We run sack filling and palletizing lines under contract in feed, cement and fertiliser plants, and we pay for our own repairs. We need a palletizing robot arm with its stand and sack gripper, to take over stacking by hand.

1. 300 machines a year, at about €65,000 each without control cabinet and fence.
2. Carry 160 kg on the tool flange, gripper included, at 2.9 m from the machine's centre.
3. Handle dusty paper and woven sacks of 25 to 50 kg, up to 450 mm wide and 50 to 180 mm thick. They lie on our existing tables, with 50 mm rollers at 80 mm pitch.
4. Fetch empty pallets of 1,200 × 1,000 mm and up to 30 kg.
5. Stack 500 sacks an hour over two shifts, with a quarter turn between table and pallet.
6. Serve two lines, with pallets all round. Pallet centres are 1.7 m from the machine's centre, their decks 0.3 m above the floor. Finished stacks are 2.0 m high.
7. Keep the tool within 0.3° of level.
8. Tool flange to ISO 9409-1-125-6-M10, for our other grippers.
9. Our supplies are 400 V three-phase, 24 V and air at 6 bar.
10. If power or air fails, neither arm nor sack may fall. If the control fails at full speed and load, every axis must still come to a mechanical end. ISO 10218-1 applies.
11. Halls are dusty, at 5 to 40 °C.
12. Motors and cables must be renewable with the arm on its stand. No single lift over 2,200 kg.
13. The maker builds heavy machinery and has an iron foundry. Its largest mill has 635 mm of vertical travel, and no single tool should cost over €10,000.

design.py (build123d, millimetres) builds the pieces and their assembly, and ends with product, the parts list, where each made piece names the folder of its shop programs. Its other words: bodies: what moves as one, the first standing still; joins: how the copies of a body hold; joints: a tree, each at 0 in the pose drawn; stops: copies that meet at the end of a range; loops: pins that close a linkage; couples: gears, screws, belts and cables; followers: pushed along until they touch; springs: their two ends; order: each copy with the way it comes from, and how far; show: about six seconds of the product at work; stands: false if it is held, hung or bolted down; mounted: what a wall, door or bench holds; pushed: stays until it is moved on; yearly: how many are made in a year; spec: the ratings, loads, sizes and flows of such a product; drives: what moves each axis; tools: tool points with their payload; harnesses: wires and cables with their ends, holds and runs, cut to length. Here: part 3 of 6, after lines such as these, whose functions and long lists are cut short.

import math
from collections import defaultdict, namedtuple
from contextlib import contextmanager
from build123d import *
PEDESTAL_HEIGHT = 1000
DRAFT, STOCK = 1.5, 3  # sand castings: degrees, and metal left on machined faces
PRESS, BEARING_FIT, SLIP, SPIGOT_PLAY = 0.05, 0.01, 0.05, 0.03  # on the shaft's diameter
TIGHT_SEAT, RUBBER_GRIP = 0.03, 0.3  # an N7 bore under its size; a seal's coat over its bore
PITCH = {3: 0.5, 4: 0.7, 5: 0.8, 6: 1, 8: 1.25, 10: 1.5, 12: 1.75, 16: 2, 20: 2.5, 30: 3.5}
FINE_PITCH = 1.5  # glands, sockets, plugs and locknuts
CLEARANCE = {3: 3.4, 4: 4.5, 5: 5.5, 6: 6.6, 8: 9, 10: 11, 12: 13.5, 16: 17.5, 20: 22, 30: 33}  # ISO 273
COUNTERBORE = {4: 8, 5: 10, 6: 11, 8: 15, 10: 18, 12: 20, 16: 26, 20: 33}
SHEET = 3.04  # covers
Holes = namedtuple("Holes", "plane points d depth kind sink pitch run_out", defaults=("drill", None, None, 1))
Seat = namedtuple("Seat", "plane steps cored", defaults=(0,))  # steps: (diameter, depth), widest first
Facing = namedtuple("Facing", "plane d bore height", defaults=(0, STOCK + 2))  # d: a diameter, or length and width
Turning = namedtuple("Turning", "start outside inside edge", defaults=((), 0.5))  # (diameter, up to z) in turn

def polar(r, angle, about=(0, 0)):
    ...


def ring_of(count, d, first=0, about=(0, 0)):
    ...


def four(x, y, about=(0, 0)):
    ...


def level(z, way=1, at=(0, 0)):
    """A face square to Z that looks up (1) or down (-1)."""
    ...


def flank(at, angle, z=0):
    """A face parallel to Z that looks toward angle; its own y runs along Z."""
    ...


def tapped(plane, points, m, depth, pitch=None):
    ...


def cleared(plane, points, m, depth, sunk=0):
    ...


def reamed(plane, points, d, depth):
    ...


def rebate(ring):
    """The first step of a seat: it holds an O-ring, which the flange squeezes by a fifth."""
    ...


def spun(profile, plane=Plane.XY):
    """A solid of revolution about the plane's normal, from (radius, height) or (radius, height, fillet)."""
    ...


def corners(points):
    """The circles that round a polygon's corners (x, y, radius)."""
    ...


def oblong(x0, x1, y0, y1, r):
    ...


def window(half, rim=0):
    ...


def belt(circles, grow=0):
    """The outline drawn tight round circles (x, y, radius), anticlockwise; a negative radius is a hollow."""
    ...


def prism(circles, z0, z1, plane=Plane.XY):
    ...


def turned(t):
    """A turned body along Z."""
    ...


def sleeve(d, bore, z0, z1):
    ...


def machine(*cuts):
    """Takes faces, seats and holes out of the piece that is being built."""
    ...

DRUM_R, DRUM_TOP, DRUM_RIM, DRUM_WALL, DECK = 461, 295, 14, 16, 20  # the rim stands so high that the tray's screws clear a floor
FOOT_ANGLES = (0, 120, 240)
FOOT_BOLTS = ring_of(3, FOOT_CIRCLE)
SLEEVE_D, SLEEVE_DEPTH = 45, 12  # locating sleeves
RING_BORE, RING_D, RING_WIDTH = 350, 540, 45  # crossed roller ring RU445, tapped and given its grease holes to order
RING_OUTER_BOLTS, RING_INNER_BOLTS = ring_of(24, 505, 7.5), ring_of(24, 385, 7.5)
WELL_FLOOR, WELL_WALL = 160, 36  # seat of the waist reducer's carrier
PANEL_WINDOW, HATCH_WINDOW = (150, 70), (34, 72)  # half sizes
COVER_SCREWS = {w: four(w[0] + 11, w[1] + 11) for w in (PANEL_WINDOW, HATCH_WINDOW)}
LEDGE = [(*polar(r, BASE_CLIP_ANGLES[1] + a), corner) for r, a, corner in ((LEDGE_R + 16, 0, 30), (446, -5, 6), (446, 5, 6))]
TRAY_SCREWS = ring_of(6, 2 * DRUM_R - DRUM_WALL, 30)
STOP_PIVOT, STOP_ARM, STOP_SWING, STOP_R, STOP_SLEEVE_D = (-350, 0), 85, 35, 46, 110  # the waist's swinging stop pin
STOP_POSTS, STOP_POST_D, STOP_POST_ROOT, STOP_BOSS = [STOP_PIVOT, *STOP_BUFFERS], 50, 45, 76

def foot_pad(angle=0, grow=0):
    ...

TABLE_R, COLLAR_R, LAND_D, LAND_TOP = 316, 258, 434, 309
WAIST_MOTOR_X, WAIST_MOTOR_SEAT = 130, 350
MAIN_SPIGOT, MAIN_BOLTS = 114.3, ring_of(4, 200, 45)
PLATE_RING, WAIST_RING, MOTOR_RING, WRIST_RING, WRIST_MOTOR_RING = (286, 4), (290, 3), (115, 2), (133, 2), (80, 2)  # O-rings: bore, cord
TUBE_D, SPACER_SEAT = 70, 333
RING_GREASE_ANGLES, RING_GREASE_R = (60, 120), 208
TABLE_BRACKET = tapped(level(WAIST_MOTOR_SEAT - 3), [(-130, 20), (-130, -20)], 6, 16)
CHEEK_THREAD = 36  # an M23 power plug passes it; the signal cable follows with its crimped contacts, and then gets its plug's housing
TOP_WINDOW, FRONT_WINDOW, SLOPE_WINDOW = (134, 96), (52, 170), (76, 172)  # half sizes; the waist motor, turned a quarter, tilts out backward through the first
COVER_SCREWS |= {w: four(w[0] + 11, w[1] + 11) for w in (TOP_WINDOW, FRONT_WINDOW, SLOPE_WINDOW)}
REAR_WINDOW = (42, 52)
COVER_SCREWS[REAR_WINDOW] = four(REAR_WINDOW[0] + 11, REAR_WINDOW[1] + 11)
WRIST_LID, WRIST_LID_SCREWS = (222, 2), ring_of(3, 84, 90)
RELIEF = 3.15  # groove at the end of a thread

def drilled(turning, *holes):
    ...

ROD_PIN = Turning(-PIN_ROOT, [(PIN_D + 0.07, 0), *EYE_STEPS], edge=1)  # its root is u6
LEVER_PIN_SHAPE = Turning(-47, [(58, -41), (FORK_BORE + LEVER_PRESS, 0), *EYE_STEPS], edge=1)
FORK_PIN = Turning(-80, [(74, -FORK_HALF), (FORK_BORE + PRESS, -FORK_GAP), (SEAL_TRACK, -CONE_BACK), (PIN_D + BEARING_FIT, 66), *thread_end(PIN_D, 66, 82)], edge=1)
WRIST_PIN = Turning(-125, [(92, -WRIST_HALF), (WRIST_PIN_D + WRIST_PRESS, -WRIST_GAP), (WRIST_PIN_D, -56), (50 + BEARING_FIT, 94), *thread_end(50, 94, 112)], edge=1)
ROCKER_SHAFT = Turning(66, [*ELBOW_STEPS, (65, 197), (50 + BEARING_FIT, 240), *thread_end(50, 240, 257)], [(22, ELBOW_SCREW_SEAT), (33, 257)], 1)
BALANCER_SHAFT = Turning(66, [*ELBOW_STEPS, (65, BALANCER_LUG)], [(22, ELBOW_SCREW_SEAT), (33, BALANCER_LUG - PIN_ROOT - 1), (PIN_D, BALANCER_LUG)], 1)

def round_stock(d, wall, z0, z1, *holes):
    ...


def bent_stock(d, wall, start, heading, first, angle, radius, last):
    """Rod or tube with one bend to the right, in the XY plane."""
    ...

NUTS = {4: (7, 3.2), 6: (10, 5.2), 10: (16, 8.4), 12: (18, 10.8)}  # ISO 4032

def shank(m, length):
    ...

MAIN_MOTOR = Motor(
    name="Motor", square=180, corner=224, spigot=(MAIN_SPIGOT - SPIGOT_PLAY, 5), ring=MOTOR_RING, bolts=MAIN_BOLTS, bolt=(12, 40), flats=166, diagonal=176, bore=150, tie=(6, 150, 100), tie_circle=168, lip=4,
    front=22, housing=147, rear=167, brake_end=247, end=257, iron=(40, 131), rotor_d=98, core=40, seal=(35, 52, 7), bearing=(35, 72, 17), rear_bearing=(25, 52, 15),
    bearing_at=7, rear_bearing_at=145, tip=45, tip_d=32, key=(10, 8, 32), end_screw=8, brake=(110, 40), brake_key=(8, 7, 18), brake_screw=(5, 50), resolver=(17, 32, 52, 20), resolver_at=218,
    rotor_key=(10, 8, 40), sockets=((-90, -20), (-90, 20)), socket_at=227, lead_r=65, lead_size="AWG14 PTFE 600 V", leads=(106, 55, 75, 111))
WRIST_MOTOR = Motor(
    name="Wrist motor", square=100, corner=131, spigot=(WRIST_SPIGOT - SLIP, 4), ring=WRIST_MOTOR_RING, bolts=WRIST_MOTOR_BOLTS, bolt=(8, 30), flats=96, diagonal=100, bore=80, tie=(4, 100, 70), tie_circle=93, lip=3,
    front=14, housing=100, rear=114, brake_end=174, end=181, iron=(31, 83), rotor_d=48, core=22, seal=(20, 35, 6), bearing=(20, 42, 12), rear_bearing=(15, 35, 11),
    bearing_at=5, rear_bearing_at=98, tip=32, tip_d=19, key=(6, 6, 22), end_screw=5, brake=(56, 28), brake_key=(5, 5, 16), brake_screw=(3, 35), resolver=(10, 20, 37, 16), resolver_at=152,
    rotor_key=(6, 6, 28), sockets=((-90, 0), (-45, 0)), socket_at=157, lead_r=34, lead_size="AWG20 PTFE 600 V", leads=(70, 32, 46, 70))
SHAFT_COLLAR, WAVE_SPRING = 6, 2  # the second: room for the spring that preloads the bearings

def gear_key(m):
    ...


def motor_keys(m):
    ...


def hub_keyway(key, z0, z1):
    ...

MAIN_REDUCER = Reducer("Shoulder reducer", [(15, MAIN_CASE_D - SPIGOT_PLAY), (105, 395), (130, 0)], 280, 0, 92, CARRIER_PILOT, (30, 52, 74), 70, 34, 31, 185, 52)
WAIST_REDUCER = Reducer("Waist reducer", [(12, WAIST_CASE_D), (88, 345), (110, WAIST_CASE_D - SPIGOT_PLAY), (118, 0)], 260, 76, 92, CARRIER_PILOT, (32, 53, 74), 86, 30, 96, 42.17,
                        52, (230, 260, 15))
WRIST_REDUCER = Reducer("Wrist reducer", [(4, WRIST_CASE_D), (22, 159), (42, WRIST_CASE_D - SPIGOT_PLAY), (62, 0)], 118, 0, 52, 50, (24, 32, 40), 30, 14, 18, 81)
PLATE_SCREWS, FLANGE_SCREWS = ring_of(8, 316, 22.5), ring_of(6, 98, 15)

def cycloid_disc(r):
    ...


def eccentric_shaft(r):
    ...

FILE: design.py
def make_waist_reducer_eccentric():
    return eccentric_shaft(WAIST_REDUCER)


def make_wrist_reducer_disc():
    return cycloid_disc(WRIST_REDUCER)


def make_wrist_reducer_eccentric():
    return eccentric_shaft(WRIST_REDUCER)


# ---------------------------------------------------------------- waist gearing, motor plate and tool flange
MODULE, PINION_TEETH, WHEEL_TEETH, BACKLASH = 2, 28, 102, 0.08
WHEEL_SEAT, WHEEL_SCREWS, WHEEL_BEARING = 305, ring_of(6, 108), (TUBE_D, 90, 10)
PINION = Turning(-45.5, [(MODULE * (PINION_TEETH + 2), -20), (50, -SHAFT_COLLAR)], [(MAIN_MOTOR.tip_d, -SHAFT_COLLAR)])
PINION_WASHER = Turning(-50, [(44, -45.5)], [(9, -45.5)])
# The tooth load stands still on the tube. So only the bearing's outer ring is tight (M6), pressed into the wheel on the bench;
# its inner ring slides onto the tube (g6), where a spacer is its shoulder, with 0.2 of end float.
CENTRE_WHEEL = Turning(WHEEL_SEAT, [(MODULE * (WHEEL_TEETH + 2), WHEEL_SEAT + 23)], [(84, WHEEL_SEAT + 13), (WHEEL_BEARING[1] - BEARING_FIT, WHEEL_SEAT + 23)])
WHEEL_SPACER = Turning(WHEEL_SEAT + 23.2, [(76, SPACER_SEAT)], [(TUBE_D, SPACER_SEAT)], 0.7)
WHEEL_HOLES = cleared(level(WHEEL_SEAT + 23), WHEEL_SCREWS, 6, 24, 7)
SUN_HOLES = tapped(level(WHEEL_SEAT - WELL_FLOOR), WHEEL_SCREWS, 6, 14)
TUBE_NUT, TUBE_SHOULDER = (60, 80, 11), 104  # KM 12, which clamps the cable arm
CABLE_TUBE = Turning(TUBE_SHOULDER - 15, [(TUBE_NUT[0], TUBE_SHOULDER - 2 - RELIEF), (TUBE_NUT[0] - 2.6, TUBE_SHOULDER - 2), (TUBE_NUT[0], TUBE_SHOULDER), (TUBE_D - 0.1, 316),
                                         (TUBE_D - 0.02, WHEEL_SEAT + 24), (TUBE_D + PRESS, WAIST_MOTOR_SEAT), (75, WAIST_MOTOR_SEAT + 5)], [(50.8, WAIST_MOTOR_SEAT + 5)], 1)
PLATE_D, PLATE_RIM, PLATE_TOP = 345, 22, 30
PLATE_PLUGS = tapped(level(PLATE_TOP), [(0, 104), (0, -104)], 16, 28, FINE_PITCH)
PLATE_INSIDE = [Facing(level(-6, -1), 290, 240), Facing(level(0, -1), 382, MAIN_REDUCER.bore - SPIGOT_PLAY, 7)]
PLATE_OUTSIDE = [Facing(level(PLATE_TOP), 244, 100), Seat(level(PLATE_TOP), [rebate(MOTOR_RING), (MAIN_SPIGOT, 28)], 106), tapped(level(PLATE_TOP), MAIN_BOLTS, 12, 21), PLATE_PLUGS]
PLATE_HOLES = cleared(level(PLATE_RIM), PLATE_SCREWS, 10, PLATE_RIM + 1, 8)
FLANGE_D, FLANGE_THICK, FLANGE_RECESS = 160, 20, 80  # ISO 9409-1-125-6-M10
TOOL_SCREWS, TOOL_DOWEL = ring_of(6, 125, 30), [(62.5, 0)]
TOOL_FLANGE = Turning(0, [(FLANGE_D, FLANGE_THICK)], [(FLANGE_RECESS, 8), (WRIST_REDUCER.pilot, FLANGE_THICK)], 0.5)
FLANGE_HOLES = [cleared(level(0, -1), [(x, -y) for x, y in FLANGE_SCREWS], 8, FLANGE_THICK + 1, 8.5), tapped(level(0, -1), TOOL_SCREWS, 10, FLANGE_THICK + 3),
                reamed(level(0, -1), TOOL_DOWEL, 10, 12)]
FLANGE_MARK = Holes(flank((FLANGE_D / 2, 0), 0, FLANGE_THICK / 2), [(0, 0)], 3, 2)


def tooth_gaps(teeth, z0, z1):
    """Involute gaps at 20 degrees; a tooth lies on +X."""
    pitch_r, pressure = MODULE * teeth / 2, math.radians(20)
    base_r, root_r = pitch_r * math.cos(pressure), pitch_r - 1.25 * MODULE

    def flank_at(r, side):
        roll = math.acos(min(base_r / r, 1))
        half_tooth = (math.pi * MODULE / 2 - BACKLASH) / (2 * pitch_r) + math.tan(pressure) - pressure - math.tan(roll) + roll
        return polar(r, side * (180 / teeth - math.degrees(half_tooth)))

    radii = [root_r + 2.4 * MODULE * k / 5 for k in range(6)]
    with BuildPart() as gap:
        with BuildSketch(Plane.XY.offset(z0)):
            with BuildLine():
                for side in (1, -1):
                    Spline(*[flank_at(r, side) for r in radii])
                for r in (radii[0], radii[-1]):
                    Line(flank_at(r, 1), flank_at(r, -1))
            make_face()
        extrude(amount=z1 - z0, dir=(0, 0, 1))
    return [Rot(0, 0, 360 * (k + 0.5) / teeth) * gap.part for k in range(teeth)]


def make_waist_pinion():
    with BuildPart() as part:
        add(turned(PINION))
        add([*tooth_gaps(PINION_TEETH, -47, -19), hub_keyway(gear_key(MAIN_MOTOR), -47, 0)], mode=Mode.SUBTRACT)
    return part.part


def make_pinion_washer():
    return drilled(PINION_WASHER)


def make_centre_wheel():
    with BuildPart() as part:
        add(drilled(CENTRE_WHEEL, WHEEL_HOLES))
        add(tooth_gaps(WHEEL_TEETH, WHEEL_SEAT - 1, WHEEL_SEAT + 24), mode=Mode.SUBTRACT)
    return part.part


def make_waist_reducer_sun():
    top = WHEEL_SEAT - WELL_FLOOR
    return drilled(Turning(80.05, [(89.92, 93), (WAIST_REDUCER.sun, 109), (92, top - 14), (122, top), (84 - SLIP, top + 8)], [(74, top + 8)]), SUN_HOLES)


def make_wheel_spacer():
    return drilled(WHEEL_SPACER)


def make_cable_tube():
    return drilled(CABLE_TUBE)


RING_GROOVE = [(222.5, 12), (233, RING_WIDTH / 2), (222.5, RING_WIDTH - 12)]
RING_THREADS, RING_HOLES = tapped(level(0, -1), RING_OUTER_BOLTS, 12, 30), cleared(level(0, -1), RING_INNER_BOLTS, 12, RING_WIDTH, 13)


def make_waist_bearing_outer():
    with BuildPart() as part:
        add(spun([(222.5, 0), *RING_GROOVE, (222.5, RING_WIDTH), (RING_D / 2, RING_WIDTH), (RING_D / 2, 0)]))
        machine(RING_THREADS)
    return part.part


def make_waist_bearing_inner():
    with BuildPart() as part:
        add(spun([(217, 0), (217, 12), *[(r - 0.05, z) for r, z in RING_GROOVE], (217, RING_WIDTH - 12), (217, RING_WIDTH), (RING_BORE / 2, RING_WIDTH), (RING_BORE / 2, 0)]))
        machine(RING_HOLES, Holes(level(RING_WIDTH), [polar(RING_GREASE_R, a) for a in RING_GREASE_ANGLES], 5, 12))
        machine(*[Holes(flank(polar(217, a), a, RING_WIDTH - 9), [(0, 0)], 3, 217 - RING_GREASE_R) for a in RING_GREASE_ANGLES])
    return part.part


def make_waist_seal():
    r = LAND_D / 2
    with BuildPart() as part:
        add(spun([(r, 4), (r + 4, 4), (r + 12, -1.5), (r + 14, -1.5), (r + 6, 6), (r + 9, 7), (r + 9, 13), (r, 13)]))
    return part.part


def make_o_ring(bore, cord):
    with BuildPart() as part:
        Torus((bore + cord) / 2, cord / 2)
    return part.part


def motor_plate_casting():
    with BuildPart() as part:
        add(spun([(53, 6), (124, 6, 4), (126, -6 - STOCK), (143, -6 - STOCK), (144, -STOCK), (PLATE_D / 2 - 0.5, -STOCK), (PLATE_D / 2, 6), (PLATE_D / 2 - 1, PLATE_RIM, 3),
                  (119, PLATE_RIM, 3), (118, PLATE_TOP + STOCK), (54, PLATE_TOP + STOCK)]))
        add([spun([(0, 7), (16, 7), (14, -4, 3), (0, -4)], level(0, 1, p)) for p in MAIN_BOLTS])  # keep the motor's screw holes blind
    return part.part


def make_motor_plate():
    with BuildPart() as part:
        add(motor_plate_casting())
        machine(*PLATE_INSIDE, *PLATE_OUTSIDE, PLATE_HOLES)
    return part.part


def make_tool_flange():
    return drilled(TOOL_FLANGE, *FLANGE_HOLES, FLANGE_MARK)


# ---------------------------------------------------------------- flat pieces, covers and electrics
Flat = namedtuple("Flat", "thick outline rounds windows holes", defaults=((), (), ()))  # rounds: (x, y, diameter) cut with the outline; holes: drilled after
FOAM, GASKET, COVER_RIM = 3, 2, 21  # a gasket as cut and as squeezed
COVER_TOP = GASKET + SHEET


def blank(flat):
    with BuildSketch() as sketch:
        if len(flat.outline) == 1:
            Circle(flat.outline[0][2])
        else:
            add(belt(flat.outline))
        for x, y, d in flat.rounds:
            with Locations((x, y)):
                Circle(d / 2, mode=Mode.SUBTRACT)
        for opening in flat.windows:
            add(belt(opening), mode=Mode.SUBTRACT)
    return sketch.sketch


def plate(flat):
    with BuildPart() as part:
        extrude(blank(flat), flat.thick, dir=(0, 0, 1))
        machine(*flat.holes)
    return part.part


def cover(half, m=6, rounds=(), windows=(), thick=SHEET):
    return Flat(thick, window(half, COVER_RIM), [(*p, CLEARANCE[m]) for p in COVER_SCREWS[half]] + list(rounds), windows)


def gasket(half, m=6):
    return cover(half, m, (), [window(half)], FOAM)


STANDOFF_HOLE, STANDOFF_LENGTH, BOARD_THICK = 4.2, 12, 1.6
Board = namedtuple("Board", "half at screws")  # half sizes; place on its cover
MEASURING_BOARD = Board((60, 80), (0, -85), four(54, 74) + ring_of(2, 108))
BRAKE_BOARD = Board((85, 30), (40, 32), four(79, 24) + ring_of(2, 48, 90))  # on the base's connector plate, below all that moves
BUTTONS, BOOT_HOLE, GUARD_SCREWS = [(x, 0) for x in (-48, -16, 16, 48)], 12, ring_of(2, 140)  # from the brake board's middle
TOP_GLAND = (88, 72)
POWER_SOCKET, SIGNAL_SOCKET, TOOL_SOCKET, AIR_SOCKET = ((x, -40) for x in (-66, 42, 84, 126))
SOCKET_PATTERN, SOCKET_CUTOUT = (65, 16), (56, 17.5)  # half sizes for a heavy-duty housing of size 24B
SOCKET_SCREWS, PANEL_EARTH = four(*SOCKET_PATTERN, POWER_SOCKET), (-115, 35)


def moved(points, by):
    return [(x + by[0], y + by[1]) for x, y in points]


def standoff_holes(board):
    return Holes(level(SHEET), moved(board.screws, board.at), STANDOFF_HOLE, 5)


TOP_COVER = cover(TOP_WINDOW, rounds=[(*TOP_GLAND, 32.5)])
FRONT_COVER, ARM_COVER, HATCH_COVER = cover(FRONT_WINDOW), cover(REAR_WINDOW), cover(HATCH_WINDOW, 8)
REAR_COVER = cover(SLOPE_WINDOW)._replace(holes=[standoff_holes(MEASURING_BOARD)])
PANEL_ROUNDS = {20.5: [SIGNAL_SOCKET, TOOL_SOCKET, AIR_SOCKET], CLEARANCE[4]: SOCKET_SCREWS + moved(GUARD_SCREWS, BRAKE_BOARD.at), CLEARANCE[6]: [PANEL_EARTH],
                BOOT_HOLE: moved(BUTTONS, BRAKE_BOARD.at)}
CONNECTOR_PLATE = cover(PANEL_WINDOW, rounds=[(*p, d) for d, points in PANEL_ROUNDS.items() for p in points],
                        windows=[corners([(*p, 2) for p in four(*SOCKET_CUTOUT, POWER_SOCKET)])])._replace(holes=[standoff_holes(BRAKE_BOARD)])

BUTTON_GUARD = Flat(9.53, oblong(-80, 80, -20, 20, 8), [(*p, 22) for p in BUTTONS], holes=[tapped(level(9.53), GUARD_SCREWS, 4, 11)])  # each button lies sunk in a well of its own
# The cable spiral glides on the tray's liner. The tray stays when the harness is renewed: its lid comes off through the pedestal's top, and opens on the inner clip
TRAY_HOLE, LID_SCREWS = 250, ring_of(6, 276)
BASE_TRAY = Flat(SHEET, [(0, 0, DRUM_R - 1)], [(0, 0, TRAY_HOLE), *[(*p, CLEARANCE[6]) for p in TRAY_SCREWS]], [foot_pad(a, 1.5) for a in FOOT_ANGLES],
                 [tapped(level(SHEET), LID_SCREWS, 4, SHEET + 2)])
TRAY_LINER = Flat(3, [(0, 0, DRUM_R - DRUM_WALL - 4)], [(0, 0, TRAY_HOLE), *[(*p, 8) for p in LID_SCREWS]],
                  [[(x, y, r + 4) for x, y, r in LEDGE], *[foot_pad(a, 4) for a in FOOT_ANGLES]])
TRAY_LID = Flat(SHEET, [(0, 0, TRAY_HOLE / 2 + 24)], [(*p, CLEARANCE[4]) for p in LID_SCREWS])
TOP_GASKET, FRONT_GASKET, REAR_GASKET, ARM_GASKET, CONNECTOR_GASKET = (gasket(w) for w in (TOP_WINDOW, FRONT_WINDOW, SLOPE_WINDOW, REAR_WINDOW, PANEL_WINDOW))
HATCH_GASKET = gasket(HATCH_WINDOW, 8)
WRIST_COVER = Flat(4.76, [(0, 0, 51)], [(*p, CLEARANCE[6]) for p in WRIST_LID_SCREWS])
STOP_THICK, STOP_HUB_R, STOP_PIN_D, STOP_PIN_HEAD = 50, 38, 48, 54
STOP_LEVER = Flat(STOP_THICK, [(0, 0, STOP_HUB_R), (-STOP_ARM, 0, STOP_R)],
                  holes=[Seat(level(0, -1), [(STOP_POST_D + 0.05, STOP_THICK + 1)]), Seat(level(0, -1, (-STOP_ARM, 0)), [(STOP_PIN_HEAD + 0.5, 6), (STOP_PIN_D, STOP_THICK + 1)])])
# The pin goes in from below, so that its head keeps it. A full-speed overrun bends it before lever, posts or tab give, and it is then renewed.
STOP_PIN = Turning(1, [(STOP_PIN_HEAD, 6), (STOP_PIN_D + PRESS, STOP_THICK), (STOP_PIN_D - 0.2, 115)], edge=1)
STOP_POST = Turning(-STOP_POST_ROOT, [(STOP_POST_D - SPIGOT_PLAY, STOP_THICK + 1), (58, STOP_THICK + 7)], [(CLEARANCE[16], STOP_THICK - 10), (COUNTERBORE[16], STOP_THICK + 7)], 1)
BRACKET_FOOT, BRACKET_X, BRACKET_HEIGHT, BRACKET_HALF, BRACKET_BEND = -145, -52, 100, 36, 4  # carries the harness above the waist
BRACKET_CLIP = (26, 88)


def make_top_cover():
    return plate(TOP_COVER)


def make_front_cover():
    return plate(FRONT_COVER)


def make_rear_cover():
    return plate(REAR_COVER)


def make_arm_cover():
    return plate(ARM_COVER)


def make_hatch_cover():
    return plate(HATCH_COVER)


def make_connector_plate():
    return plate(CONNECTOR_PLATE)


def make_wrist_cover():
    return plate(WRIST_COVER)


def make_top_gasket():
    return plate(TOP_GASKET)


def make_front_gasket():
    return plate(FRONT_GASKET)


def make_rear_gasket():
    return plate(REAR_GASKET)


def make_arm_gasket():
    return plate(ARM_GASKET)


def make_hatch_gasket():
    return plate(HATCH_GASKET)


def make_connector_gasket():
    return plate(CONNECTOR_GASKET)


def make_stop_lever():
    return plate(STOP_LEVER)


def make_stop_sleeve():
    return round_stock(STOP_SLEEVE_D, (STOP_SLEEVE_D - STOP_POST_D) / 2, 0, STOP_THICK + 1)


def make_stop_post():
    return drilled(STOP_POST)


def make_button_guard():
    return plate(BUTTON_GUARD)


def make_base_tray():
    return plate(BASE_TRAY)


def make_tray_liner():
    return plate(TRAY_LINER)


def make_tray_lid():
    return plate(TRAY_LID)


def make_stop_pin():
    return drilled(STOP_PIN)


def angle_bracket(foot, height, half, holes):
    """Sheet with one bend: the foot lies on Z = 0 toward -X, and the leg's outer face on X = 0."""
    with BuildPart() as part:
        with BuildSketch(Plane.XZ):
            add(belt(corners([(-foot, 0, 0), (0, 0, BRACKET_BEND + SHEET), (0, height, 0), (-SHEET, height, 0), (-SHEET, SHEET, BRACKET_BEND), (-foot, SHEET, 0)])))
        extrude(amount=half, both=True)
        machine(*holes)
    return part.part


HARNESS_BRACKET = (BRACKET_X - BRACKET_FOOT, BRACKET_HEIGHT, BRACKET_HALF,
                   [cleared(level(SHEET), [(x - BRACKET_X, y) for x, y in TABLE_BRACKET.points], 6, 4), cleared(flank((0, 0), 0), [BRACKET_CLIP], 6, 4)])
CABLE_ARM_X, CABLE_ARM_ANGLE = 195, 270  # turns with the cable tube, and leads the inner end of the spiral round
CABLE_ARM = (CABLE_ARM_X + 45, 42, 45, [Holes(level(SHEET), [(-CABLE_ARM_X, 0)], TUBE_NUT[0] + 0.4, 4), cleared(flank((-SHEET, 0), 180), [(0, 27)], 6, 4)])


def make_cable_arm():
    return angle_bracket(*CABLE_ARM)


def make_harness_bracket():
    return angle_bracket(*HARNESS_BRACKET)


def bare_board(board):
    return plate(Flat(BOARD_THICK, [(*p, 0) for p in four(*board.half)], [(*p, 3.2) for p in board.screws]))


def make_measuring_board():
    return bare_board(MEASURING_BOARD)


def make_brake_board():
    return bare_board(BRAKE_BOARD)


def make_standoff():
    return round_stock(STANDOFF_HOLE, 0.6, 0, STANDOFF_LENGTH)


def make_brake_button():
    with BuildPart() as part:
        Box(12, 12, 4, align=(Align.CENTER, Align.CENTER, Align.MIN))
        Cylinder(4, 15, align=(Align.CENTER, Align.CENTER, Align.MIN))
    return part.part


def make_button_boot():
    r = (BOOT_HOLE + RUBBER_GRIP) / 2
    with BuildPart() as part:
        add(spun([(4.3, -2), (r - 0.6, -2), (r + 0.4, 0), (r, 0), (r, SHEET), (8, SHEET), (8, SHEET + 1.2), (5.5, SHEET + 1.6), (5.3, SHEET + 4.2), (0, SHEET + 4.2),
                  (0, SHEET + 3.2), (4.3, SHEET + 3.2)]))
    return part.part


def with_hexagon(profile, flats, z0, z1, bore=0):
    with BuildPart() as part:
        with BuildSketch(Plane.XY.offset(z0)):
            RegularPolygon(flats / 2, 6, major_radius=False)
        extrude(amount=z1 - z0)
        if profile:
            add(spun(profile))
        if bore:
            Cylinder(bore / 2, 200, mode=Mode.SUBTRACT)
    return part.part


GLAND_THREAD, GLAND_HEIGHT = 11, 26
WAIST_BUNDLE, ARM_BUNDLE, TOOL_BUNDLE, WRIST_BUNDLE, LEAD_BUNDLE = 29, 18, 16, 14, 5
WAIST_CONDUIT, SERVO_CABLE, RESOLVER_CABLE = (36, 42), 11.9, 5.4  # corrugated polyamide: bore and outside
CHEEK_WAYS = {"R": ((9, 0), RESOLVER_CABLE), "M": ((-6, 0), SERVO_CABLE)}  # the cheek gland's insert has a hole for each of a motor's cables


def make_gland(m, bore):
    return with_hexagon([*shank(m, GLAND_THREAD), (m / 2, 8), (m / 2 + 2, 8), (m / 2 + 2, GLAND_HEIGHT, 6), (0, GLAND_HEIGHT)], m + 4, 0, 5, bore)


def make_cheek_gland():
    with BuildPart() as part:
        add(make_gland(CHEEK_THREAD, 0))
        add([Pos(*p) * sleeve(d, 0, -GLAND_THREAD, GLAND_HEIGHT) for p, d in CHEEK_WAYS.values()], mode=Mode.SUBTRACT)
    return part.part


def make_nut(m):
    flats, height = NUTS[m]
    return with_hexagon(None, flats, 0, height, m)


def make_gland_nut(m):
    return with_hexagon(None, m + 4, 0, 5, m)


def clip_centre(bundle):
    return 0, bundle / 2 + 12, bundle / 2 + 2


def make_clip(bundle):
    """Rubber-lined P-clip, DIN 3016."""
    with BuildPart() as part:
        with BuildSketch(Plane.YZ):
            with Locations((-8, 0)):
                Rectangle(clip_centre(bundle)[1] + 6, 2, align=Align.MIN)
            with Locations(clip_centre(bundle)[1:]):
                Circle(bundle / 2 + 1.9)
                Circle(bundle / 2, mode=Mode.SUBTRACT)
        extrude(amount=7.5, both=True)
        Cylinder(CLEARANCE[6] / 2, 6, mode=Mode.SUBTRACT)
    return part.part


SOCKET_HEIGHT, SOCKET_THREAD = 18, 9


def make_round_socket():
    return with_hexagon([*shank(20, SOCKET_THREAD), (11.5, 0), (11.5, SOCKET_HEIGHT), (0, SOCKET_HEIGHT)], 25, 0, 4)


def make_air_coupling():
    return with_hexagon([*shank(20, 16), (8, 0), (8, 14), (5.5, 14), (5.5, 34), (0, 34)], 24, 0, 6, 6)


def make_power_socket():
    with BuildPart() as part:
        add([prism(oblong(-70, 70, -22, 22, 4), 0, 4), prism(oblong(-60, 60, -21.5, 21.5, 5), 4, 29), prism(oblong(-55, 55, -17, 17, 2), -18, 0)])
        add(prism(oblong(-56.5, 56.5, -18, 18, 3), 14, 30), mode=Mode.SUBTRACT)
        with Locations((0, 0, 18)), GridLocations(6.7, 13, 12, 2):
            Cylinder(1.25, 10)
        with Locations((0, 0, 20)), GridLocations(94, 0, 2, 1):
            Box(1.5, 10, 14)  # the earth blades stand higher than the pins
        machine(cleared(level(4), four(*SOCKET_PATTERN), 4, 4))
    return part.part


# ---------------------------------------------------------------- gripper: Z up from the tool flange, Y along the sack
ADAPTER_THICK, DECK_THICK, BEAM_THICK, LINK_THICK = 19, 15.88, 15.88, 12.7
GRIPPER_UNDER = -ADAPTER_THICK - DECK_THICK
BEAM_IN, BEAM_END, BEAM_LOW = 180, 625, -225
BEAM_SCREWS = (-420, -260, -90, 90, 260, 420)
JAW_SHAFT, HOOK_SHAFT, SHAFT_D = (150, -185), (555, -185), 25.4  # (x, z); a jaw's shaft stands over its fingers' middle, so the sack's weight can't open it
JAW_SHAFT_HALF, HOOK_SHAFT_HALF = 236, 400
RAM_PINS, RAM_Y, RAM_STROKE, RAM_PORTS = 395, 118, 80, (42, 188)  # ISO 15552, 50 bore
# In a swing at full speed and reach the sack pushes the outer jaw open with up to 220 N m. Air holds 123 of that, and the cylinder's end lock 208 more:
# a sprung bolt at each end of the stroke, which only air on that side of the piston lifts. It also keeps jaws shut and hooks folded when the air is lost.
RAM_HALF, RAM_TUBE, RAM_PISTON, END_LOCK = 32, 30, 160, 2000  # half widths of end caps and tube; the piston's middle; newtons
PORT_THREADS = {4: (13.16, 1.337, 8), 8: (9.73, 0.907, 5.5)}  # G1/4 and G1/8: diameter, pitch, length
THROTTLE_OUTLET = flank((27, 0), 0, 8)
SWITCH_SIZE = (24, 5, 5)  # lies in a slot of its cylinder, and senses the piston's magnet
Clevis = namedtuple("Clevis", "pin width gap throat half")
REAR_CLEVIS, ROD_CLEVIS = Clevis(12, 60, 32.1, 17, 12), Clevis(16, 32, 16.2, 32, 16)  # ISO 15552 MP2, and ISO 8140 M16 x 1.5
POST_THICK, LEVER_THICK = 31.6, 15.88  # the post is milled to the eye that fits an MP2 clevis, 32 -0.2/-0.6
JAW_SWING, HOOK_SWING, HOOK_BIAS = 42, 100, 6  # the hook's lever leans toward its cylinder, so that the clevis clears its hub


def lever_for(swing, bias=0):
    """Length and resting angle of a lever that one whole stroke turns through swing."""
    along, across = polar(RAM_PINS, bias)
    chord = along - math.sqrt((RAM_PINS - RAM_STROKE) ** 2 - across ** 2)
    return chord / 2 / math.sin(math.radians(swing / 2)), 90 - swing / 2 + bias


(JAW_LEVER, JAW_REST), (HOOK_LEVER, HOOK_REST) = lever_for(JAW_SWING), lever_for(HOOK_SWING, HOOK_BIAS)
JAW_PIN, HOOK_PIN = polar(JAW_LEVER, JAW_REST, JAW_SHAFT), polar(HOOK_LEVER, HOOK_REST, HOOK_SHAFT)
# A crossed tie rod makes the two pairs of hooks swing as mirror images, so that they centre the pallet on which they close
TIE_ARM, TIE_Y, TIE_D, TIE_START, TIE_WASHER = 58, 356, 15.875, 30, 4
ROD_END = (10, 28, 10.5, 19.05, 14, 48)  # ISO 12240-4 K: bore, head's diameter and width, ball's diameter and width, length
TIE_SLANT = math.degrees(math.asin(TIE_ARM / HOOK_SHAFT[0]))
TIE_RESTS = {1: 90 + TIE_SLANT - HOOK_SWING / 2, -1: -90 - TIE_SLANT - HOOK_SWING / 2}  # of the front and of the rear lever
TIE_PINS = [(s * x, z) for s, angle in TIE_RESTS.items() for x, z in [polar(TIE_ARM, angle, HOOK_SHAFT)]]
TIE_LENGTH = math.dist(*TIE_PINS)
FINGER_X, FINGER_D, FINGER_PITCH, FINGERS, FINGER_LOW, FINGER_BEND = 300, 15.875, 80, 8, -520, 40  # a sack 540 wide lies between the side plates
FINGER_YS = [FINGER_PITCH * (k - (FINGERS - 1) / 2) for k in range(FINGERS)]
BAR_TOP, BAR_WIDTH, BAR_THICK, BAR_HALF, ARM_Y = -405, 50.8, 25.4, 320, 170
BEARING_HOLES = 49.5  # UCFL 205
PRESS_STROKE, PRESS_BODY, PRESS_PORTS = 175, -265, (-65, -125)  # the plate stands from 35 to 210 above the fingers
PRESS_YOKE, PRESS_LOWEST = -355, -460
PRESS_RANGE = (PRESS_LOWEST - PRESS_YOKE, PRESS_LOWEST - PRESS_YOKE + PRESS_STROKE)
VALVE_X, VALVE_PORTS = -330, [(x, y) for x in (-40, -20, 0, 20, 40) for y in (-12, 12)]
SENSOR_SOCKET = (67, 0)  # M8, on the valve block
INPUT_SOCKETS, PRESSURE_SOCKET = [(x, y) for x in (-56, -32, -8, 16) for y in (-98, -122)], (-50, -110)  # M8, under and on its input module
PRESSURE_PORT = flank((-82, 0), 180, 13)
PRESS_FACES = [flank((-55, 0), 180, z) for z in PRESS_PORTS]
PRESS_SWITCHES = [Plane((-22, -22, PRESS_BODY + 25 + z), (0, 0, 1), (0, -1, 0)) for z in (PRESS_STROKE, 0)]
RAM_FACES = [flank((x, -RAM_HALF), -90) for x in RAM_PORTS]
RAM_SWITCHES = {s: [flank((RAM_PISTON - x, -RAM_TUBE), -90, s * 15) for x in (RAM_STROKE, 0)] for s in (1, -1)}
POST_PINS = [(JAW_PIN[0] - RAM_PINS, JAW_PIN[1]), (RAM_PINS - HOOK_PIN[0], HOOK_PIN[1])]  # a jaw's cylinder and the other side's hook cylinder
POST_SCREWS = (-262, -232, -202)
STALK, STALK_X, STALK_SCREWS, STALK_LOW, SENSOR_OUT = 25.4, -605, (-100, -155), -410, 36

GRIPPER_ADAPTER = Turning(-ADAPTER_THICK, [(FLANGE_D, 0), (FLANGE_RECESS - SLIP, 6)], [(52, 6)], 1)
ADAPTER_HOLES = [cleared(level(0), TOOL_SCREWS, 10, ADAPTER_THICK + 1), reamed(level(0), TOOL_DOWEL, 10, ADAPTER_THICK + 1)]
DECK_SCREWS = [(x, s * (BEAM_IN + BEAM_THICK / 2)) for x in BEAM_SCREWS for s in (1, -1)]
PRESS_SCREWS, VALVE_SCREWS = [(-18, 0), (18, 0)], four(72, 35, (VALVE_X, 0))
PRESS_THREADS, YOKE_THREADS = tapped(level(GRIPPER_UNDER), PRESS_SCREWS, 8, 16), tapped(level(PRESS_YOKE - 12, -1), four(48, 14), 6, 13)
DECK_CLIP = (-150, -150)
LEAD_CLIPS = {"rear hook": ((-428, 0), 90), "front jaw": ((-235, -25), 30), "press": ((-160, -45), 0), "rear jaw": ((-110, -70), 0)}  # under the deck: screw, and the leads' way
GRIPPER_DECK = Flat(DECK_THICK, oblong(-450, 450, -BEAM_IN - BEAM_THICK - 4, BEAM_IN + BEAM_THICK + 4, 12), (),
                    [oblong(VALVE_X - 56, VALVE_X + 56, -26, 26, 10), oblong(290, 410, -150, 150, 30), oblong(-410, -290, 70, 150, 20), oblong(-410, -290, -150, -70, 20)],
                    [cleared(level(DECK_THICK), TOOL_SCREWS, 10, 17), cleared(level(DECK_THICK), DECK_SCREWS, 8, 17), cleared(level(DECK_THICK), PRESS_SCREWS, 8, 17),
                     cleared(level(DECK_THICK), [(s * x, s * RAM_Y) for x in POST_SCREWS for s in (1, -1)], 8, 17),
                     tapped(level(DECK_THICK), [*VALVE_SCREWS, DECK_CLIP, *[p for p, _ in LEAD_CLIPS.values()]], 6, 18), reamed(level(DECK_THICK), TOOL_DOWEL, 10, 17)])
BEAM_HALF_OUTLINE = [(BEAM_END, BEAM_LOW, 16), (BEAM_END, -85, 16), (455, GRIPPER_UNDER, 10)]
BEAM_BOLTS = [(s * x + d, z) for x, z in (JAW_SHAFT, HOOK_SHAFT) for s in (1, -1) for d in (BEARING_HOLES, -BEARING_HOLES)]
GRIPPER_BEAM = Flat(BEAM_THICK, corners(BEAM_HALF_OUTLINE + [(-x, z, r) for x, z, r in BEAM_HALF_OUTLINE[::-1]]),
                    [(s * x, z, 32) for x, z in (JAW_SHAFT, HOOK_SHAFT) for s in (1, -1)],
                    [oblong(200, 460, -145, -90, 20), oblong(-460, -200, -145, -90, 20), oblong(-65, 65, -190, -100, 28)],
                    [tapped(level(BEAM_THICK), BEAM_BOLTS, 12, 20), tapped(level(BEAM_THICK), [(STALK_X, z) for z in STALK_SCREWS], 6, 18),
                     tapped(flank((0, GRIPPER_UNDER), 90, BEAM_THICK / 2), [(x, 0) for x in BEAM_SCREWS], 8, 22)])
CYLINDER_POST = Flat(POST_THICK, corners([(-275, GRIPPER_UNDER, 3), (-275, -68, 8), (-210, -108, 12), (-210, -162, 12), (-182, -162, 12), (-182, -132, 10),
                                          (-191, -121, 10), (-191, GRIPPER_UNDER, 3)]),
                     holes=[reamed(level(POST_THICK), POST_PINS, REAR_CLEVIS.pin, POST_THICK + 1),
                            tapped(flank((0, GRIPPER_UNDER), 90, POST_THICK / 2), [(-x, 0) for x in POST_SCREWS], 8, 22)])
SHAFT_HOLE = [(0, 0, SHAFT_D + 0.2)]
ARM_FOOT = (FINGER_X - JAW_SHAFT[0], BAR_TOP - JAW_SHAFT[1])
JAW_ARM = Flat(LINK_THICK, [(0, 0, 28), (ARM_FOOT[0] - 65, -105, -40), (ARM_FOOT[0] - 23, ARM_FOOT[1] + 2, 2), (ARM_FOOT[0] + 23, ARM_FOOT[1] + 2, 2), (ARM_FOOT[0] - 10, -70, 35)],
               SHAFT_HOLE, holes=[tapped(flank(ARM_FOOT, -90, LINK_THICK / 2), [(-15, 0), (15, 0)], 8, 18)])
JAW_LEVER_SHAPE, HOOK_LEVER_SHAPE = (Flat(LEVER_THICK, [(0, 0, hub), (arm, 0, 16), *hollow], SHAFT_HOLE, holes=[reamed(level(LEVER_THICK), [(arm, 0)], ROD_CLEVIS.pin, LEVER_THICK + 1)])
                                     for hub, arm, hollow in ((26, JAW_LEVER, []), (19.5, HOOK_LEVER, [(21, 15, -5.5)])))
HOOK_PILOT, HOOK_TOOLING = 22, [(-50, 0), (-200, 0)]  # fixture holes
PALLET_HOOK = Flat(9.53, corners([(26, -26, 24), (26, 26, 24), (-545, 12, 6), (-552, 80, 3), (-566, 80, 3), (-575, -12, 14)]),
                   [(0, 0, HOOK_PILOT), *[(*p, CLEARANCE[8]) for p in HOOK_TOOLING]], holes=[Holes(flank((0, 26), 90, 9.53 / 2), [(0, 0)], 5, 54)])
HOOK_SEAT = Seat(level(PALLET_HOOK.thick), [(SHAFT_D, PALLET_HOOK.thick + 1)], HOOK_PILOT)  # H7 on h9 bar, so that the hook can't rock about its cross pin
TIE_LEVER = Flat(PALLET_HOOK.thick, [(0, 0, 26), (TIE_ARM, 0, 15)], SHAFT_HOLE, holes=[*PALLET_HOOK.holes, tapped(level(PALLET_HOOK.thick), [(TIE_ARM, 0)], ROD_END[0], 13)])
HOOK_Y, HOOK_STAGGER = HOOK_SHAFT_HALF - 12, 12  # the folded hooks lie side by side
HOOK_SHAFT_HOLES = [Holes(flank((0, SHAFT_D / 2), 90), [(0, HOOK_Y), (0, -HOOK_Y)], 5, 27),
                    *[Holes(flank(polar(SHAFT_D / 2, angle + 90), angle + 90), [(0, HOOK_STAGGER - s * TIE_Y)], 5, 27) for s, angle in TIE_RESTS.items()]]
TIE_THREADS = [tapped(level(z, way), [(0, 0)], ROD_END[0], 26) for z, way in ((TIE_START, -1), (TIE_LENGTH - TIE_START, 1))]
SIDE_SCREWS = (-240, 0, 240)
SIDE_PLATE = Flat(1.9, oblong(-BAR_HALF, BAR_HALF, -60, 60, 12), [(y, 0, CLEARANCE[6]) for y in SIDE_SCREWS])
BAR_BOLTS = four(15, ARM_Y)
BAR_HOLES = [Holes(level(-BAR_THICK, -1), [(0, y) for y in FINGER_YS], 16, BAR_THICK + 1), cleared(level(-BAR_THICK, -1), BAR_BOLTS, 8, BAR_THICK + 1),
             tapped(flank((-BAR_WIDTH / 2, 0), 180, -BAR_THICK / 2), [(y, 0) for y in SIDE_SCREWS], 6, 17),
             Holes(flank((BAR_WIDTH / 2, 0), 0, -BAR_THICK / 2), [(y, 0) for y in FINGER_YS], 5, BAR_WIDTH + 1)]
FINGER = (FINGER_D, 0, (0, 0), -90, BAR_TOP - FINGER_LOW - FINGER_BEND, 90, FINGER_BEND, 200)
FINGER_HOLE = Holes(flank((FINGER_D / 2, -BAR_THICK / 2), 0), [(0, 0)], 5, FINGER_D + 3)
PRESS_PLATE = Flat(4.76, oblong(-150, 150, -280, 280, 40), [(*p, CLEARANCE[6]) for p in YOKE_THREADS.points])
STALK_HOLES = [cleared(flank((0, STALK / 2), 90), [(0, z - STALK_LOW) for z in STALK_SCREWS], 6, STALK + 1), tapped(level(0, -1), [(0, 0)], 8, 18)]
SENSOR_PLATE = Flat(4.76, [(0, 0, STALK / 2), (0, SENSOR_OUT, 18)], [(0, 0, CLEARANCE[8]), (0, SENSOR_OUT, 20.5)])


def make_gripper_adapter():
    return drilled(GRIPPER_ADAPTER, *ADAPTER_HOLES)


def make_gripper_deck():
    return plate(GRIPPER_DECK)


def make_gripper_beam():
    return plate(GRIPPER_BEAM)


def make_cylinder_post():
    return plate(CYLINDER_POST)


def make_jaw_arm():
    return plate(JAW_ARM)


def make_pallet_hook():
    return plate(PALLET_HOOK._replace(holes=[HOOK_SEAT, *PALLET_HOOK.holes]))


def make_side_plate():
    return plate(SIDE_PLATE)


def make_press_plate():
    return plate(PRESS_PLATE)


def make_jaw_shaft():
    return round_stock(SHAFT_D, 0, -JAW_SHAFT_HALF, JAW_SHAFT_HALF)


def make_hook_shaft():
    return round_stock(SHAFT_D, 0, -HOOK_SHAFT_HALF, HOOK_SHAFT_HALF, *HOOK_SHAFT_HOLES)


def make_jaw_lever():
    return plate(JAW_LEVER_SHAPE)


def make_hook_lever():
    return plate(HOOK_LEVER_SHAPE)


def make_tie_lever():
    return plate(TIE_LEVER)


def make_tie_rod():
    return round_stock(TIE_D, 0, TIE_START, TIE_LENGTH - TIE_START, *TIE_THREADS)


def make_rod_end():
    bore, d, width, ball, _, length = ROD_END
    with BuildPart() as part:
        Cylinder(d / 2, width)
        add(Plane.YZ.location * sleeve(bore, 0, ball / 2 + 2, length))
        Sphere(ball / 2 + 0.03, mode=Mode.SUBTRACT)
    return part.part


def make_thick_washer():
    return drilled(Turning(0, [(25, TIE_WASHER)], [(10.5, TIE_WASHER)], 0))


def make_rod_end_ball():
    bore, _, _, ball, width, _ = ROD_END
    with BuildPart() as part:
        Sphere(ball / 2)
        add(sleeve(2 * ball, bore + 0.03, -width / 2, width / 2), mode=Mode.INTERSECT)
    return part.part


def make_finger_bar():
    with BuildPart() as part:
        Box(BAR_WIDTH, 2 * BAR_HALF, BAR_THICK, align=(Align.CENTER, Align.CENTER, Align.MAX))
        machine(*BAR_HOLES)
    return part.part


def make_finger():
    with BuildPart() as part:
        add(bent_stock(*FINGER))
        chamfer([face.edge() for face in part.faces().filter_by(GeomType.PLANE)], 1.5)
        machine(FINGER_HOLE)
    return part.part


def make_sensor_stalk():
    with BuildPart() as part:
        Box(STALK, STALK, STALK_SCREWS[0] + 12 - STALK_LOW, align=(Align.CENTER, Align.CENTER, Align.MIN))
        machine(*STALK_HOLES)
    return part.part


def make_sensor_plate():
    return plate(SENSOR_PLATE)


def make_height_sensor():
    return with_hexagon([*shank(20, 35), (10, 20), (6, 20), (6, 30), (0, 30)], 24, 0, 5)


def make_flange_bearing():
    with BuildPart() as part:
        add(prism([(BEARING_HOLES, 0, 15.5), (0, 0, 34), (-BEARING_HOLES, 0, 15.5), (0, 0, 34)], 0, 13))
        add(spun([(0, 13), (33, 13), (31, 27, 3), (0, 27)]))
        add(spun([(0, 0), (20, 0), (20, 8), (26, 8), (26, 24), (20, 24), (20, 27), (0, 27)]), mode=Mode.SUBTRACT)
        machine(cleared(level(13), ring_of(2, 2 * BEARING_HOLES), 12, 13))
    return part.part


COLLAR_THREAD = tapped(flank((0, -18), -90, 31.5), [(0, 0)], 6, 6)


def make_flange_bearing_insert():
    return drilled(Turning(2, [(36, 8.04), (51.92, 23.96), (36, 37)], [(SHAFT_D, 37)]), COLLAR_THREAD)


def clevis(size, x, back):
    """A fork whose pin stands at x."""
    way = math.copysign(1, back - x)
    with BuildPart() as part:
        add(prism([(x, 0, size.half), (back, -way * size.half, 0), (back, way * size.half, 0)], -size.width / 2, size.width / 2, Plane.XZ))
        with Locations((x, 0)):
            Box(2 * size.throat, size.gap, 40, mode=Mode.SUBTRACT)
            Cylinder(size.pin / 2, size.width, rotation=(90, 0, 0), mode=Mode.SUBTRACT)
    return part.part


def air_port(face, size):
    d, pitch, length = PORT_THREADS[size]
    return tapped(face, [(0, 0)], d, length + 1.5, pitch)


def port_room(face, size):
    port = air_port(face, size)
    return face.location * sleeve(port.d, 0, -port.depth, 0)


def switch_slot(first, last):
    length, width, depth = SWITCH_SIZE
    ends = sorted((0, first.to_local_coords(last.origin).X))
    return prism(oblong(ends[0] - length / 2 - 3, ends[1] + length / 2 + 3, -width / 2, width / 2, 0), -depth, 1, first)


def make_cylinder_switch():
    length, width, depth = SWITCH_SIZE
    with BuildPart() as part:
        Box(length, width, depth, align=(Align.CENTER, Align.CENTER, Align.MAX))
        add(sleeve(4, 0, 0, 3))
    return part.part


def make_throttle(size):
    """Banjo body with a push-in fitting, and the needle's knob on top."""
    d, _, length = PORT_THREADS[size]
    with BuildPart() as part:
        add(with_hexagon([*shank(d, length), (9.5, 0), (9.5, 18), (3.5, 18), (3.5, 24), (5, 24), (5, 28), (0, 28)], 14, 18, 22))
        add(THROTTLE_OUTLET.location * sleeve(13, 4, -21, 0))
    return part.part


def make_pressure_switch():
    d, _, length = PORT_THREADS[8]
    return with_hexagon([*shank(d, length), (7.5, 0), (7.5, 30), (4, 30), (4, 38), (0, 38)], 16, 0, 8)


def make_cylinder_barrel():
    """X from its rear pin toward its rod; ports and switch slots lie on one side, and the caps of the end locks on the next."""
    with BuildPart() as part:
        add([clevis(REAR_CLEVIS, 0, 27), *[prism(oblong(-h, h, -h, h, r), a, b, Plane.YZ)
                                           for h, r, a, b in ((RAM_HALF, 6, REAR_CLEVIS.throat, 58), (RAM_TUBE, 12, 58, 176), (RAM_HALF, 6, 176, 213))]])
        add(Plane.YZ.location * sleeve(40, 0, 213, 239))
        add([level(-RAM_HALF, -1, (x, 0)).location * sleeve(22, 0, 0, 10) for x in RAM_PORTS])
        add([*[port_room(face, 4) for face in RAM_FACES], *[switch_slot(*seats) for seats in RAM_SWITCHES.values()]], mode=Mode.SUBTRACT)
        add([Plane.YZ.location * sleeve(d, 0, a, b) for d, a, b in ((50, RAM_PISTON - 15 - RAM_STROKE, RAM_PISTON + 15), (20, RAM_PISTON + 15, 245))], mode=Mode.SUBTRACT)
    return part.part


def make_cylinder_rod():
    with BuildPart() as part:
        add([Plane.YZ.location * turned(Turning(RAM_PISTON - 15, [(49.92, RAM_PISTON + 15), (19.92, RAM_PINS - 50)])), clevis(ROD_CLEVIS, RAM_PINS, RAM_PINS - 64)])
    return part.part


def make_press_cylinder():
    with BuildPart() as part:
        add(prism(oblong(-55, 55, -22, 22, 4), PRESS_BODY, GRIPPER_UNDER))
        add([*[port_room(face, 8) for face in PRESS_FACES], switch_slot(*PRESS_SWITCHES)], mode=Mode.SUBTRACT)
        add([sleeve(32, 0, PRESS_BODY + 15, PRESS_BODY + 35 + PRESS_STROKE), *[Pos(x, 0) * sleeve(16, 0, PRESS_BODY, -40 if x else PRESS_BODY + 25) for x in (-39, 0, 39)]], mode=Mode.SUBTRACT)
        machine(PRESS_THREADS)
    return part.part


def make_press_rod():
    piston = PRESS_BODY + 15 - PRESS_RANGE[0]
    with BuildPart() as part:
        add([prism(oblong(-55, 55, -21, 21, 4), PRESS_YOKE - 12, PRESS_YOKE), sleeve(31.92, 0, piston, piston + 20)])
        add([Pos(x, 0) * sleeve(15.92, 0, PRESS_YOKE, piston + (30 if x else 10)) for x in (-39, 0, 39)])
        machine(YOKE_THREADS)
    return part.part


def make_valve_block():
    with BuildPart() as part:
        add(prism(oblong(-82, 82, -45, 45, 4), 0, 26))
        add([prism(oblong(x - 9, x + 9, -55, 55, 2), 26, 58) for x, _ in VALVE_PORTS[::2]])
        add([prism(oblong(52, 82, -24, 24, 3), 26, 50), Pos(*SENSOR_SOCKET) * sleeve(8, 0, 50, 58)])
        add([Pos(*p) * sleeve(12, 4, -18, 0) for p in VALVE_PORTS])
        add([Pos(82, 0, z) * Plane.YZ.location * sleeve(d, 0, 0, 12) for z, d in ((14, 15), (42, 12))])
        add([Pos(-110, y, 13) * Plane.YZ.location * sleeve(16, 0, 0, 28) for y in (-28, 28)])  # silencers
        add(prism(oblong(-68, 30, -136, -45, 4), 0, 22))  # input module
        add([*[Pos(*p) * sleeve(8, 0, -8, 0) for p in INPUT_SOCKETS], Pos(*PRESSURE_SOCKET) * sleeve(8, 0, 22, 30)])
        add(flank((60, 45), 90, 13).location * sleeve(10, 0, 0, 10))  # hand vent: the non-return valve in the feed fitting keeps the gripper's air
        add(port_room(PRESSURE_PORT, 8), mode=Mode.SUBTRACT)
        machine(cleared(level(26), four(72, 35), 6, 26))
    return part.part


# ---------------------------------------------------------------- pedestal
PEDESTAL_TURN, PEDESTAL_R, LEG_PLACE = 10, 625, 360
PLATE_THICK, PAD_HEIGHT = 25.4, 20
LEG, RAIL, BRACE, TUBE_WALL = 152.4, 101.6, 76.2, 6.35
LEG_TOP = PEDESTAL_HEIGHT - PAD_HEIGHT - PLATE_THICK
RAIL_HEIGHTS = (150, LEG_TOP - RAIL / 2)
RAIL_HALF, BRACE_ANGLE = LEG_PLACE - LEG / 2, 41
PAD_SPIGOT = 60
FLOOR_ANCHORS = [(115, -75), (-75, 115)]
PEDESTAL_TOP = Flat(PLATE_THICK, [(0, 0, PEDESTAL_R)], [(0, 0, 400)] + [(*p, PAD_SPIGOT + 2) for p in FOOT_BOLTS])
PEDESTAL_FOOT = Flat(PLATE_THICK, oblong(-115, 155, -115, 155, 15), holes=[cleared(level(PLATE_THICK), FLOOR_ANCHORS, 20, 27)])
PEDESTAL_PAD = Turning(-PAD_HEIGHT - 24, [(PAD_SPIGOT, -PAD_HEIGHT), (124, 0)], [(30, -8), (SLEEVE_D, 0)], 1)
LOCATING_SLEEVE = Turning(-8, [(SLEEVE_D - 2 * SLIP, SLEEVE_DEPTH - 0.5)], [(35, SLEEVE_DEPTH - 0.5)], 1)
# Two gussets carry the one pad that stands outside the rails, midway between two legs
GUSSET_REACH, GUSSET_APART = 170, 90
PEDESTAL_GUSSET = Flat(12.7, corners([(0, 0, 0), (GUSSET_REACH, 0, 0), (GUSSET_REACH, -15, 0), (25, 2 * TUBE_WALL - RAIL, 0), (0, 2 * TUBE_WALL - RAIL, 0)]))


def square_tube(size, z0, z1, mitre=0):
    with BuildPart() as part:
        with BuildSketch(Plane.XY.offset(z0 - size)):
            RectangleRounded(size, size, 2 * TUBE_WALL)
            RectangleRounded(size - 2 * TUBE_WALL, size - 2 * TUBE_WALL, TUBE_WALL, mode=Mode.SUBTRACT)
        extrude(amount=z1 - z0 + 2 * size)
        for z, keep in ((z0, Keep.TOP), (z1, Keep.BOTTOM)):
            split(bisect_by=Plane(Pos(0, 0, z) * Rot(0, -mitre, 0)), keep=keep)
    return part.part


BRACE_HALF = RAIL_HALF / math.cos(math.radians(BRACE_ANGLE))


def make_pedestal_top():
    return plate(PEDESTAL_TOP)


def make_pedestal_foot():
    return plate(PEDESTAL_FOOT)


def make_pedestal_leg():
    return square_tube(LEG, PLATE_THICK, LEG_TOP)


def make_pedestal_rail():
    return square_tube(RAIL, -RAIL_HALF, RAIL_HALF)


def make_pedestal_brace():
    return square_tube(BRACE, -BRACE_HALF, BRACE_HALF, -BRACE_ANGLE)


def make_pedestal_pad():
    return drilled(PEDESTAL_PAD)


def make_pedestal_gusset():
    return plate(PEDESTAL_GUSSET)


def make_locating_sleeve():
    return drilled(LOCATING_SLEEVE)


# ---------------------------------------------------------------- parts list
PIECES = {}
ORANGE, GREY, PALE, BLACK = "#e8500f paint", "#7d7a70 paint", "#c9cdd0 paint", "black paint"
IRON, MILD, C45, ALLOY, GEAR_STEEL = "ductile iron", "mild steel S235", "steel C45", "alloy steel 42CrMo4", "case-hardening steel 16MnCr5"
LIGHT, EXTRUDED, STAINLESS, STRUCTURAL = "aluminium 6061-T6", "aluminium 6063-T6", "stainless steel 304", "structural steel S355"


def made(material, finish, *names, **more):
    for name in names:
        PIECES[name] = {"folder": name.lower().replace(" ", "_"), "material": material, "finish": finish, **more}


def bought(name, what, grams=None, finish=None, *threads, **more):
    given = {"grams": grams, "finish": finish, "threads": list(threads)}
    PIECES[name] = {"bought": what, **{key: value for key, value in given.items() if value}, **more}
    return name


def numbers(vector):
    return [round(v, 4) + 0 for v in vector]


def thread(d, start, end, male=True, pitch=FINE_PITCH):
    return {"male": male, "d": d, "pitch": pitch, "from": [0, 0, start], "to": [0, 0, end]}


def threads_of(holes):
    ends = [[numbers(holes.plane.from_local_coords((*p, z))) for z in (0, -holes.depth)] for p in holes.points]
    return [{"male": False, "d": holes.d, "pitch": holes.pitch, "from": a, "to": b} for a, b in ends]


made(IRON, ORANGE, "Base", "Turntable", "Frame", "Lower arm", "Upper arm", "Crank", "Drive rod", "Rocker", "Motor plate")
made("cast steel", ORANGE, "Counterweight")
made("aluminium A356", ORANGE, "Wrist housing")
made(ALLOY, "blackened steel", "Rod pin", "Rocker shaft", "Balancer shaft", "Tool flange", "Stop post")
made(ALLOY, ORANGE, "Anchor", "Stop lever", "Lever pin", "Fork pin", "Wrist pin")
made(STRUCTURAL, ORANGE, "Upper rod tube", "Lower rod tube")
made(STRUCTURAL, "blackened steel", "Stop pin")
made(C45, "steel", "Fork sleeve", "Wrist sleeve", "Crank shaft", "Balancer piston", "Cable tube", "Wheel spacer", "Pinion washer", "Locating sleeve", "Motor shaft", "Wrist motor shaft")
made(C45, "chrome", "Balancer rod")
made(GEAR_STEEL, "steel", "Waist pinion", "Centre wheel")
made(MILD, ORANGE, "Rod eye", "Balancer head", "Balancer tube", "Balancer cap",
     "Top cover", "Front cover", "Rear cover", "Arm cover", "Hatch cover", "Wrist cover")
made(MILD, "zinc steel", "Connector plate", "Harness bracket", "Cable arm", "Base tray", "Tray lid")
made("acetal (POM)", "white plastic", "Tray liner")
made("phosphor bronze", "bronze", "Balancer bush")
made("spring steel", BLACK, "Outer spring", "Inner spring")
made("foam", "black rubber", "Top gasket", "Front gasket", "Rear gasket", "Arm gasket", "Hatch gasket", "Connector gasket")
made("FR4", "green plastic", "Measuring board", "Brake board")
made(LIGHT, "aluminium", "Gripper adapter", "Gripper deck", "Gripper beam", "Cylinder post", "Finger bar", "Press plate", "Sensor stalk", "Sensor plate", "Button guard")
made(MILD, PALE, "Jaw shaft", "Jaw arm", "Jaw lever", "Hook shaft", "Hook lever", "Pallet hook", "Tie lever", "Tie rod")
made(STAINLESS, "stainless steel", "Finger", "Side plate")
made(MILD, GREY, "Pedestal top", "Pedestal foot", "Pedestal leg", "Pedestal rail", "Pedestal brace", "Pedestal pad", "Pedestal gusset")

for name, shape in (("Rod pin", ROD_PIN), ("Lever pin", LEVER_PIN_SHAPE), ("Fork pin", FORK_PIN), ("Wrist pin", WRIST_PIN),
                    ("Rocker shaft", ROCKER_SHAFT), ("Balancer shaft", BALANCER_SHAFT)):
    PIECES[name]["threads"] = [thread(d, start, end) for (_, before), (_, start), (d, end) in zip(shape.outside, shape.outside[1:], shape.outside[2:])
                               if math.isclose(start - before, RELIEF)]
PIECES["Cable tube"]["threads"] = [thread(TUBE_NUT[0], CABLE_TUBE.start, CABLE_TUBE.outside[0][1])]
PIECES["Pedestal pad"]["threads"] = [thread(30, PEDESTAL_PAD.inside[0][1], PEDESTAL_PAD.start, False, PITCH[30])]

for m, rating, holding, grams in ((MAIN_MOTOR, "5 kW 400 V 14 A, 24 Nm, 67 Nm peak", "32 Nm, 24 V 26 W", (8200, 4250, 2100, 240, 170, 70)),
                                  (WRIST_MOTOR, "1.2 kW 400 V 3.5 A, 4 Nm, 12 Nm peak", "4.5 Nm, 24 V 12 W", (1900, 570, 340, 45, 80, 25))):
    made(LIGHT, ORANGE, *(f"{m.name} {piece}" for piece in ("front shield", "rear shield", "end plate")))
    made(EXTRUDED, ORANGE, f"{m.name} housing", f"{m.name} brake housing")
    kit, brake, resolver = f"frameless servo motor {rating}, with PTC thermistor", f"spring-applied brake {holding}", f"frameless resolver {m.resolver[2]} mm, 7 V 10 kHz"
    for piece, what, finish, mass in zip(("stator", "rotor", "brake", "brake disc", "resolver", "resolver rotor"),
                                         (kit, kit, brake, brake, resolver, resolver),
                                         ("copper", "steel", "blackened steel", "steel", "copper", "steel"), grams):
        bought(f"{m.name} {piece}", what, mass, finish)
    for piece, key in zip(("key", "rotor key", "brake key", "resolver key"), motor_keys(m)):
        bought(f"{m.name} {piece}", f"parallel key DIN 6885 A {key.width}x{key.height}x{key.length}", None, "steel", material=C45)
    bought(f"Wave spring {m.rear_bearing[1]}", f"bearing preload washer for a {m.rear_bearing[1]} bore, 3.5 high when free", None, "blackened steel", material="spring steel")

# The reducers follow the RV-E and RV-C patterns, with flanges made to the robot maker's order and their output seals inside
SHOULDER_UNIT, WRIST_UNIT = "cycloidal reducer 185:1, 4,400 Nm", "cycloidal reducer 81:1, 410 Nm"
WAIST_UNIT = "hollow cycloidal reducer 42:1, 3,100 Nm, component set"
REDUCER_PARTS = ("case", "carrier", "disc", "eccentric", "outer ring", "inner ring")
for r, what, grams in ((MAIN_REDUCER, SHOULDER_UNIT, (20100, 13100, 4700, 1300, 450, 650)), (WAIST_REDUCER, WAIST_UNIT, (14000, 15000, 3400, 800)),
                       (WRIST_REDUCER, WRIST_UNIT, (2100, 2300, 350, 130, 35, 50))):
    for piece, mass in zip(REDUCER_PARTS, grams):
        bought(f"{r.name} {piece}", what, mass, "blackened steel" if piece == "case" else "steel")
bought("Shoulder reducer input gear", SHOULDER_UNIT, 385, "steel")
bought("Wrist reducer input gear", WRIST_UNIT, 150, "steel")
bought("Waist reducer sun", WAIST_UNIT, 2000, "steel", *threads_of(SUN_HOLES))
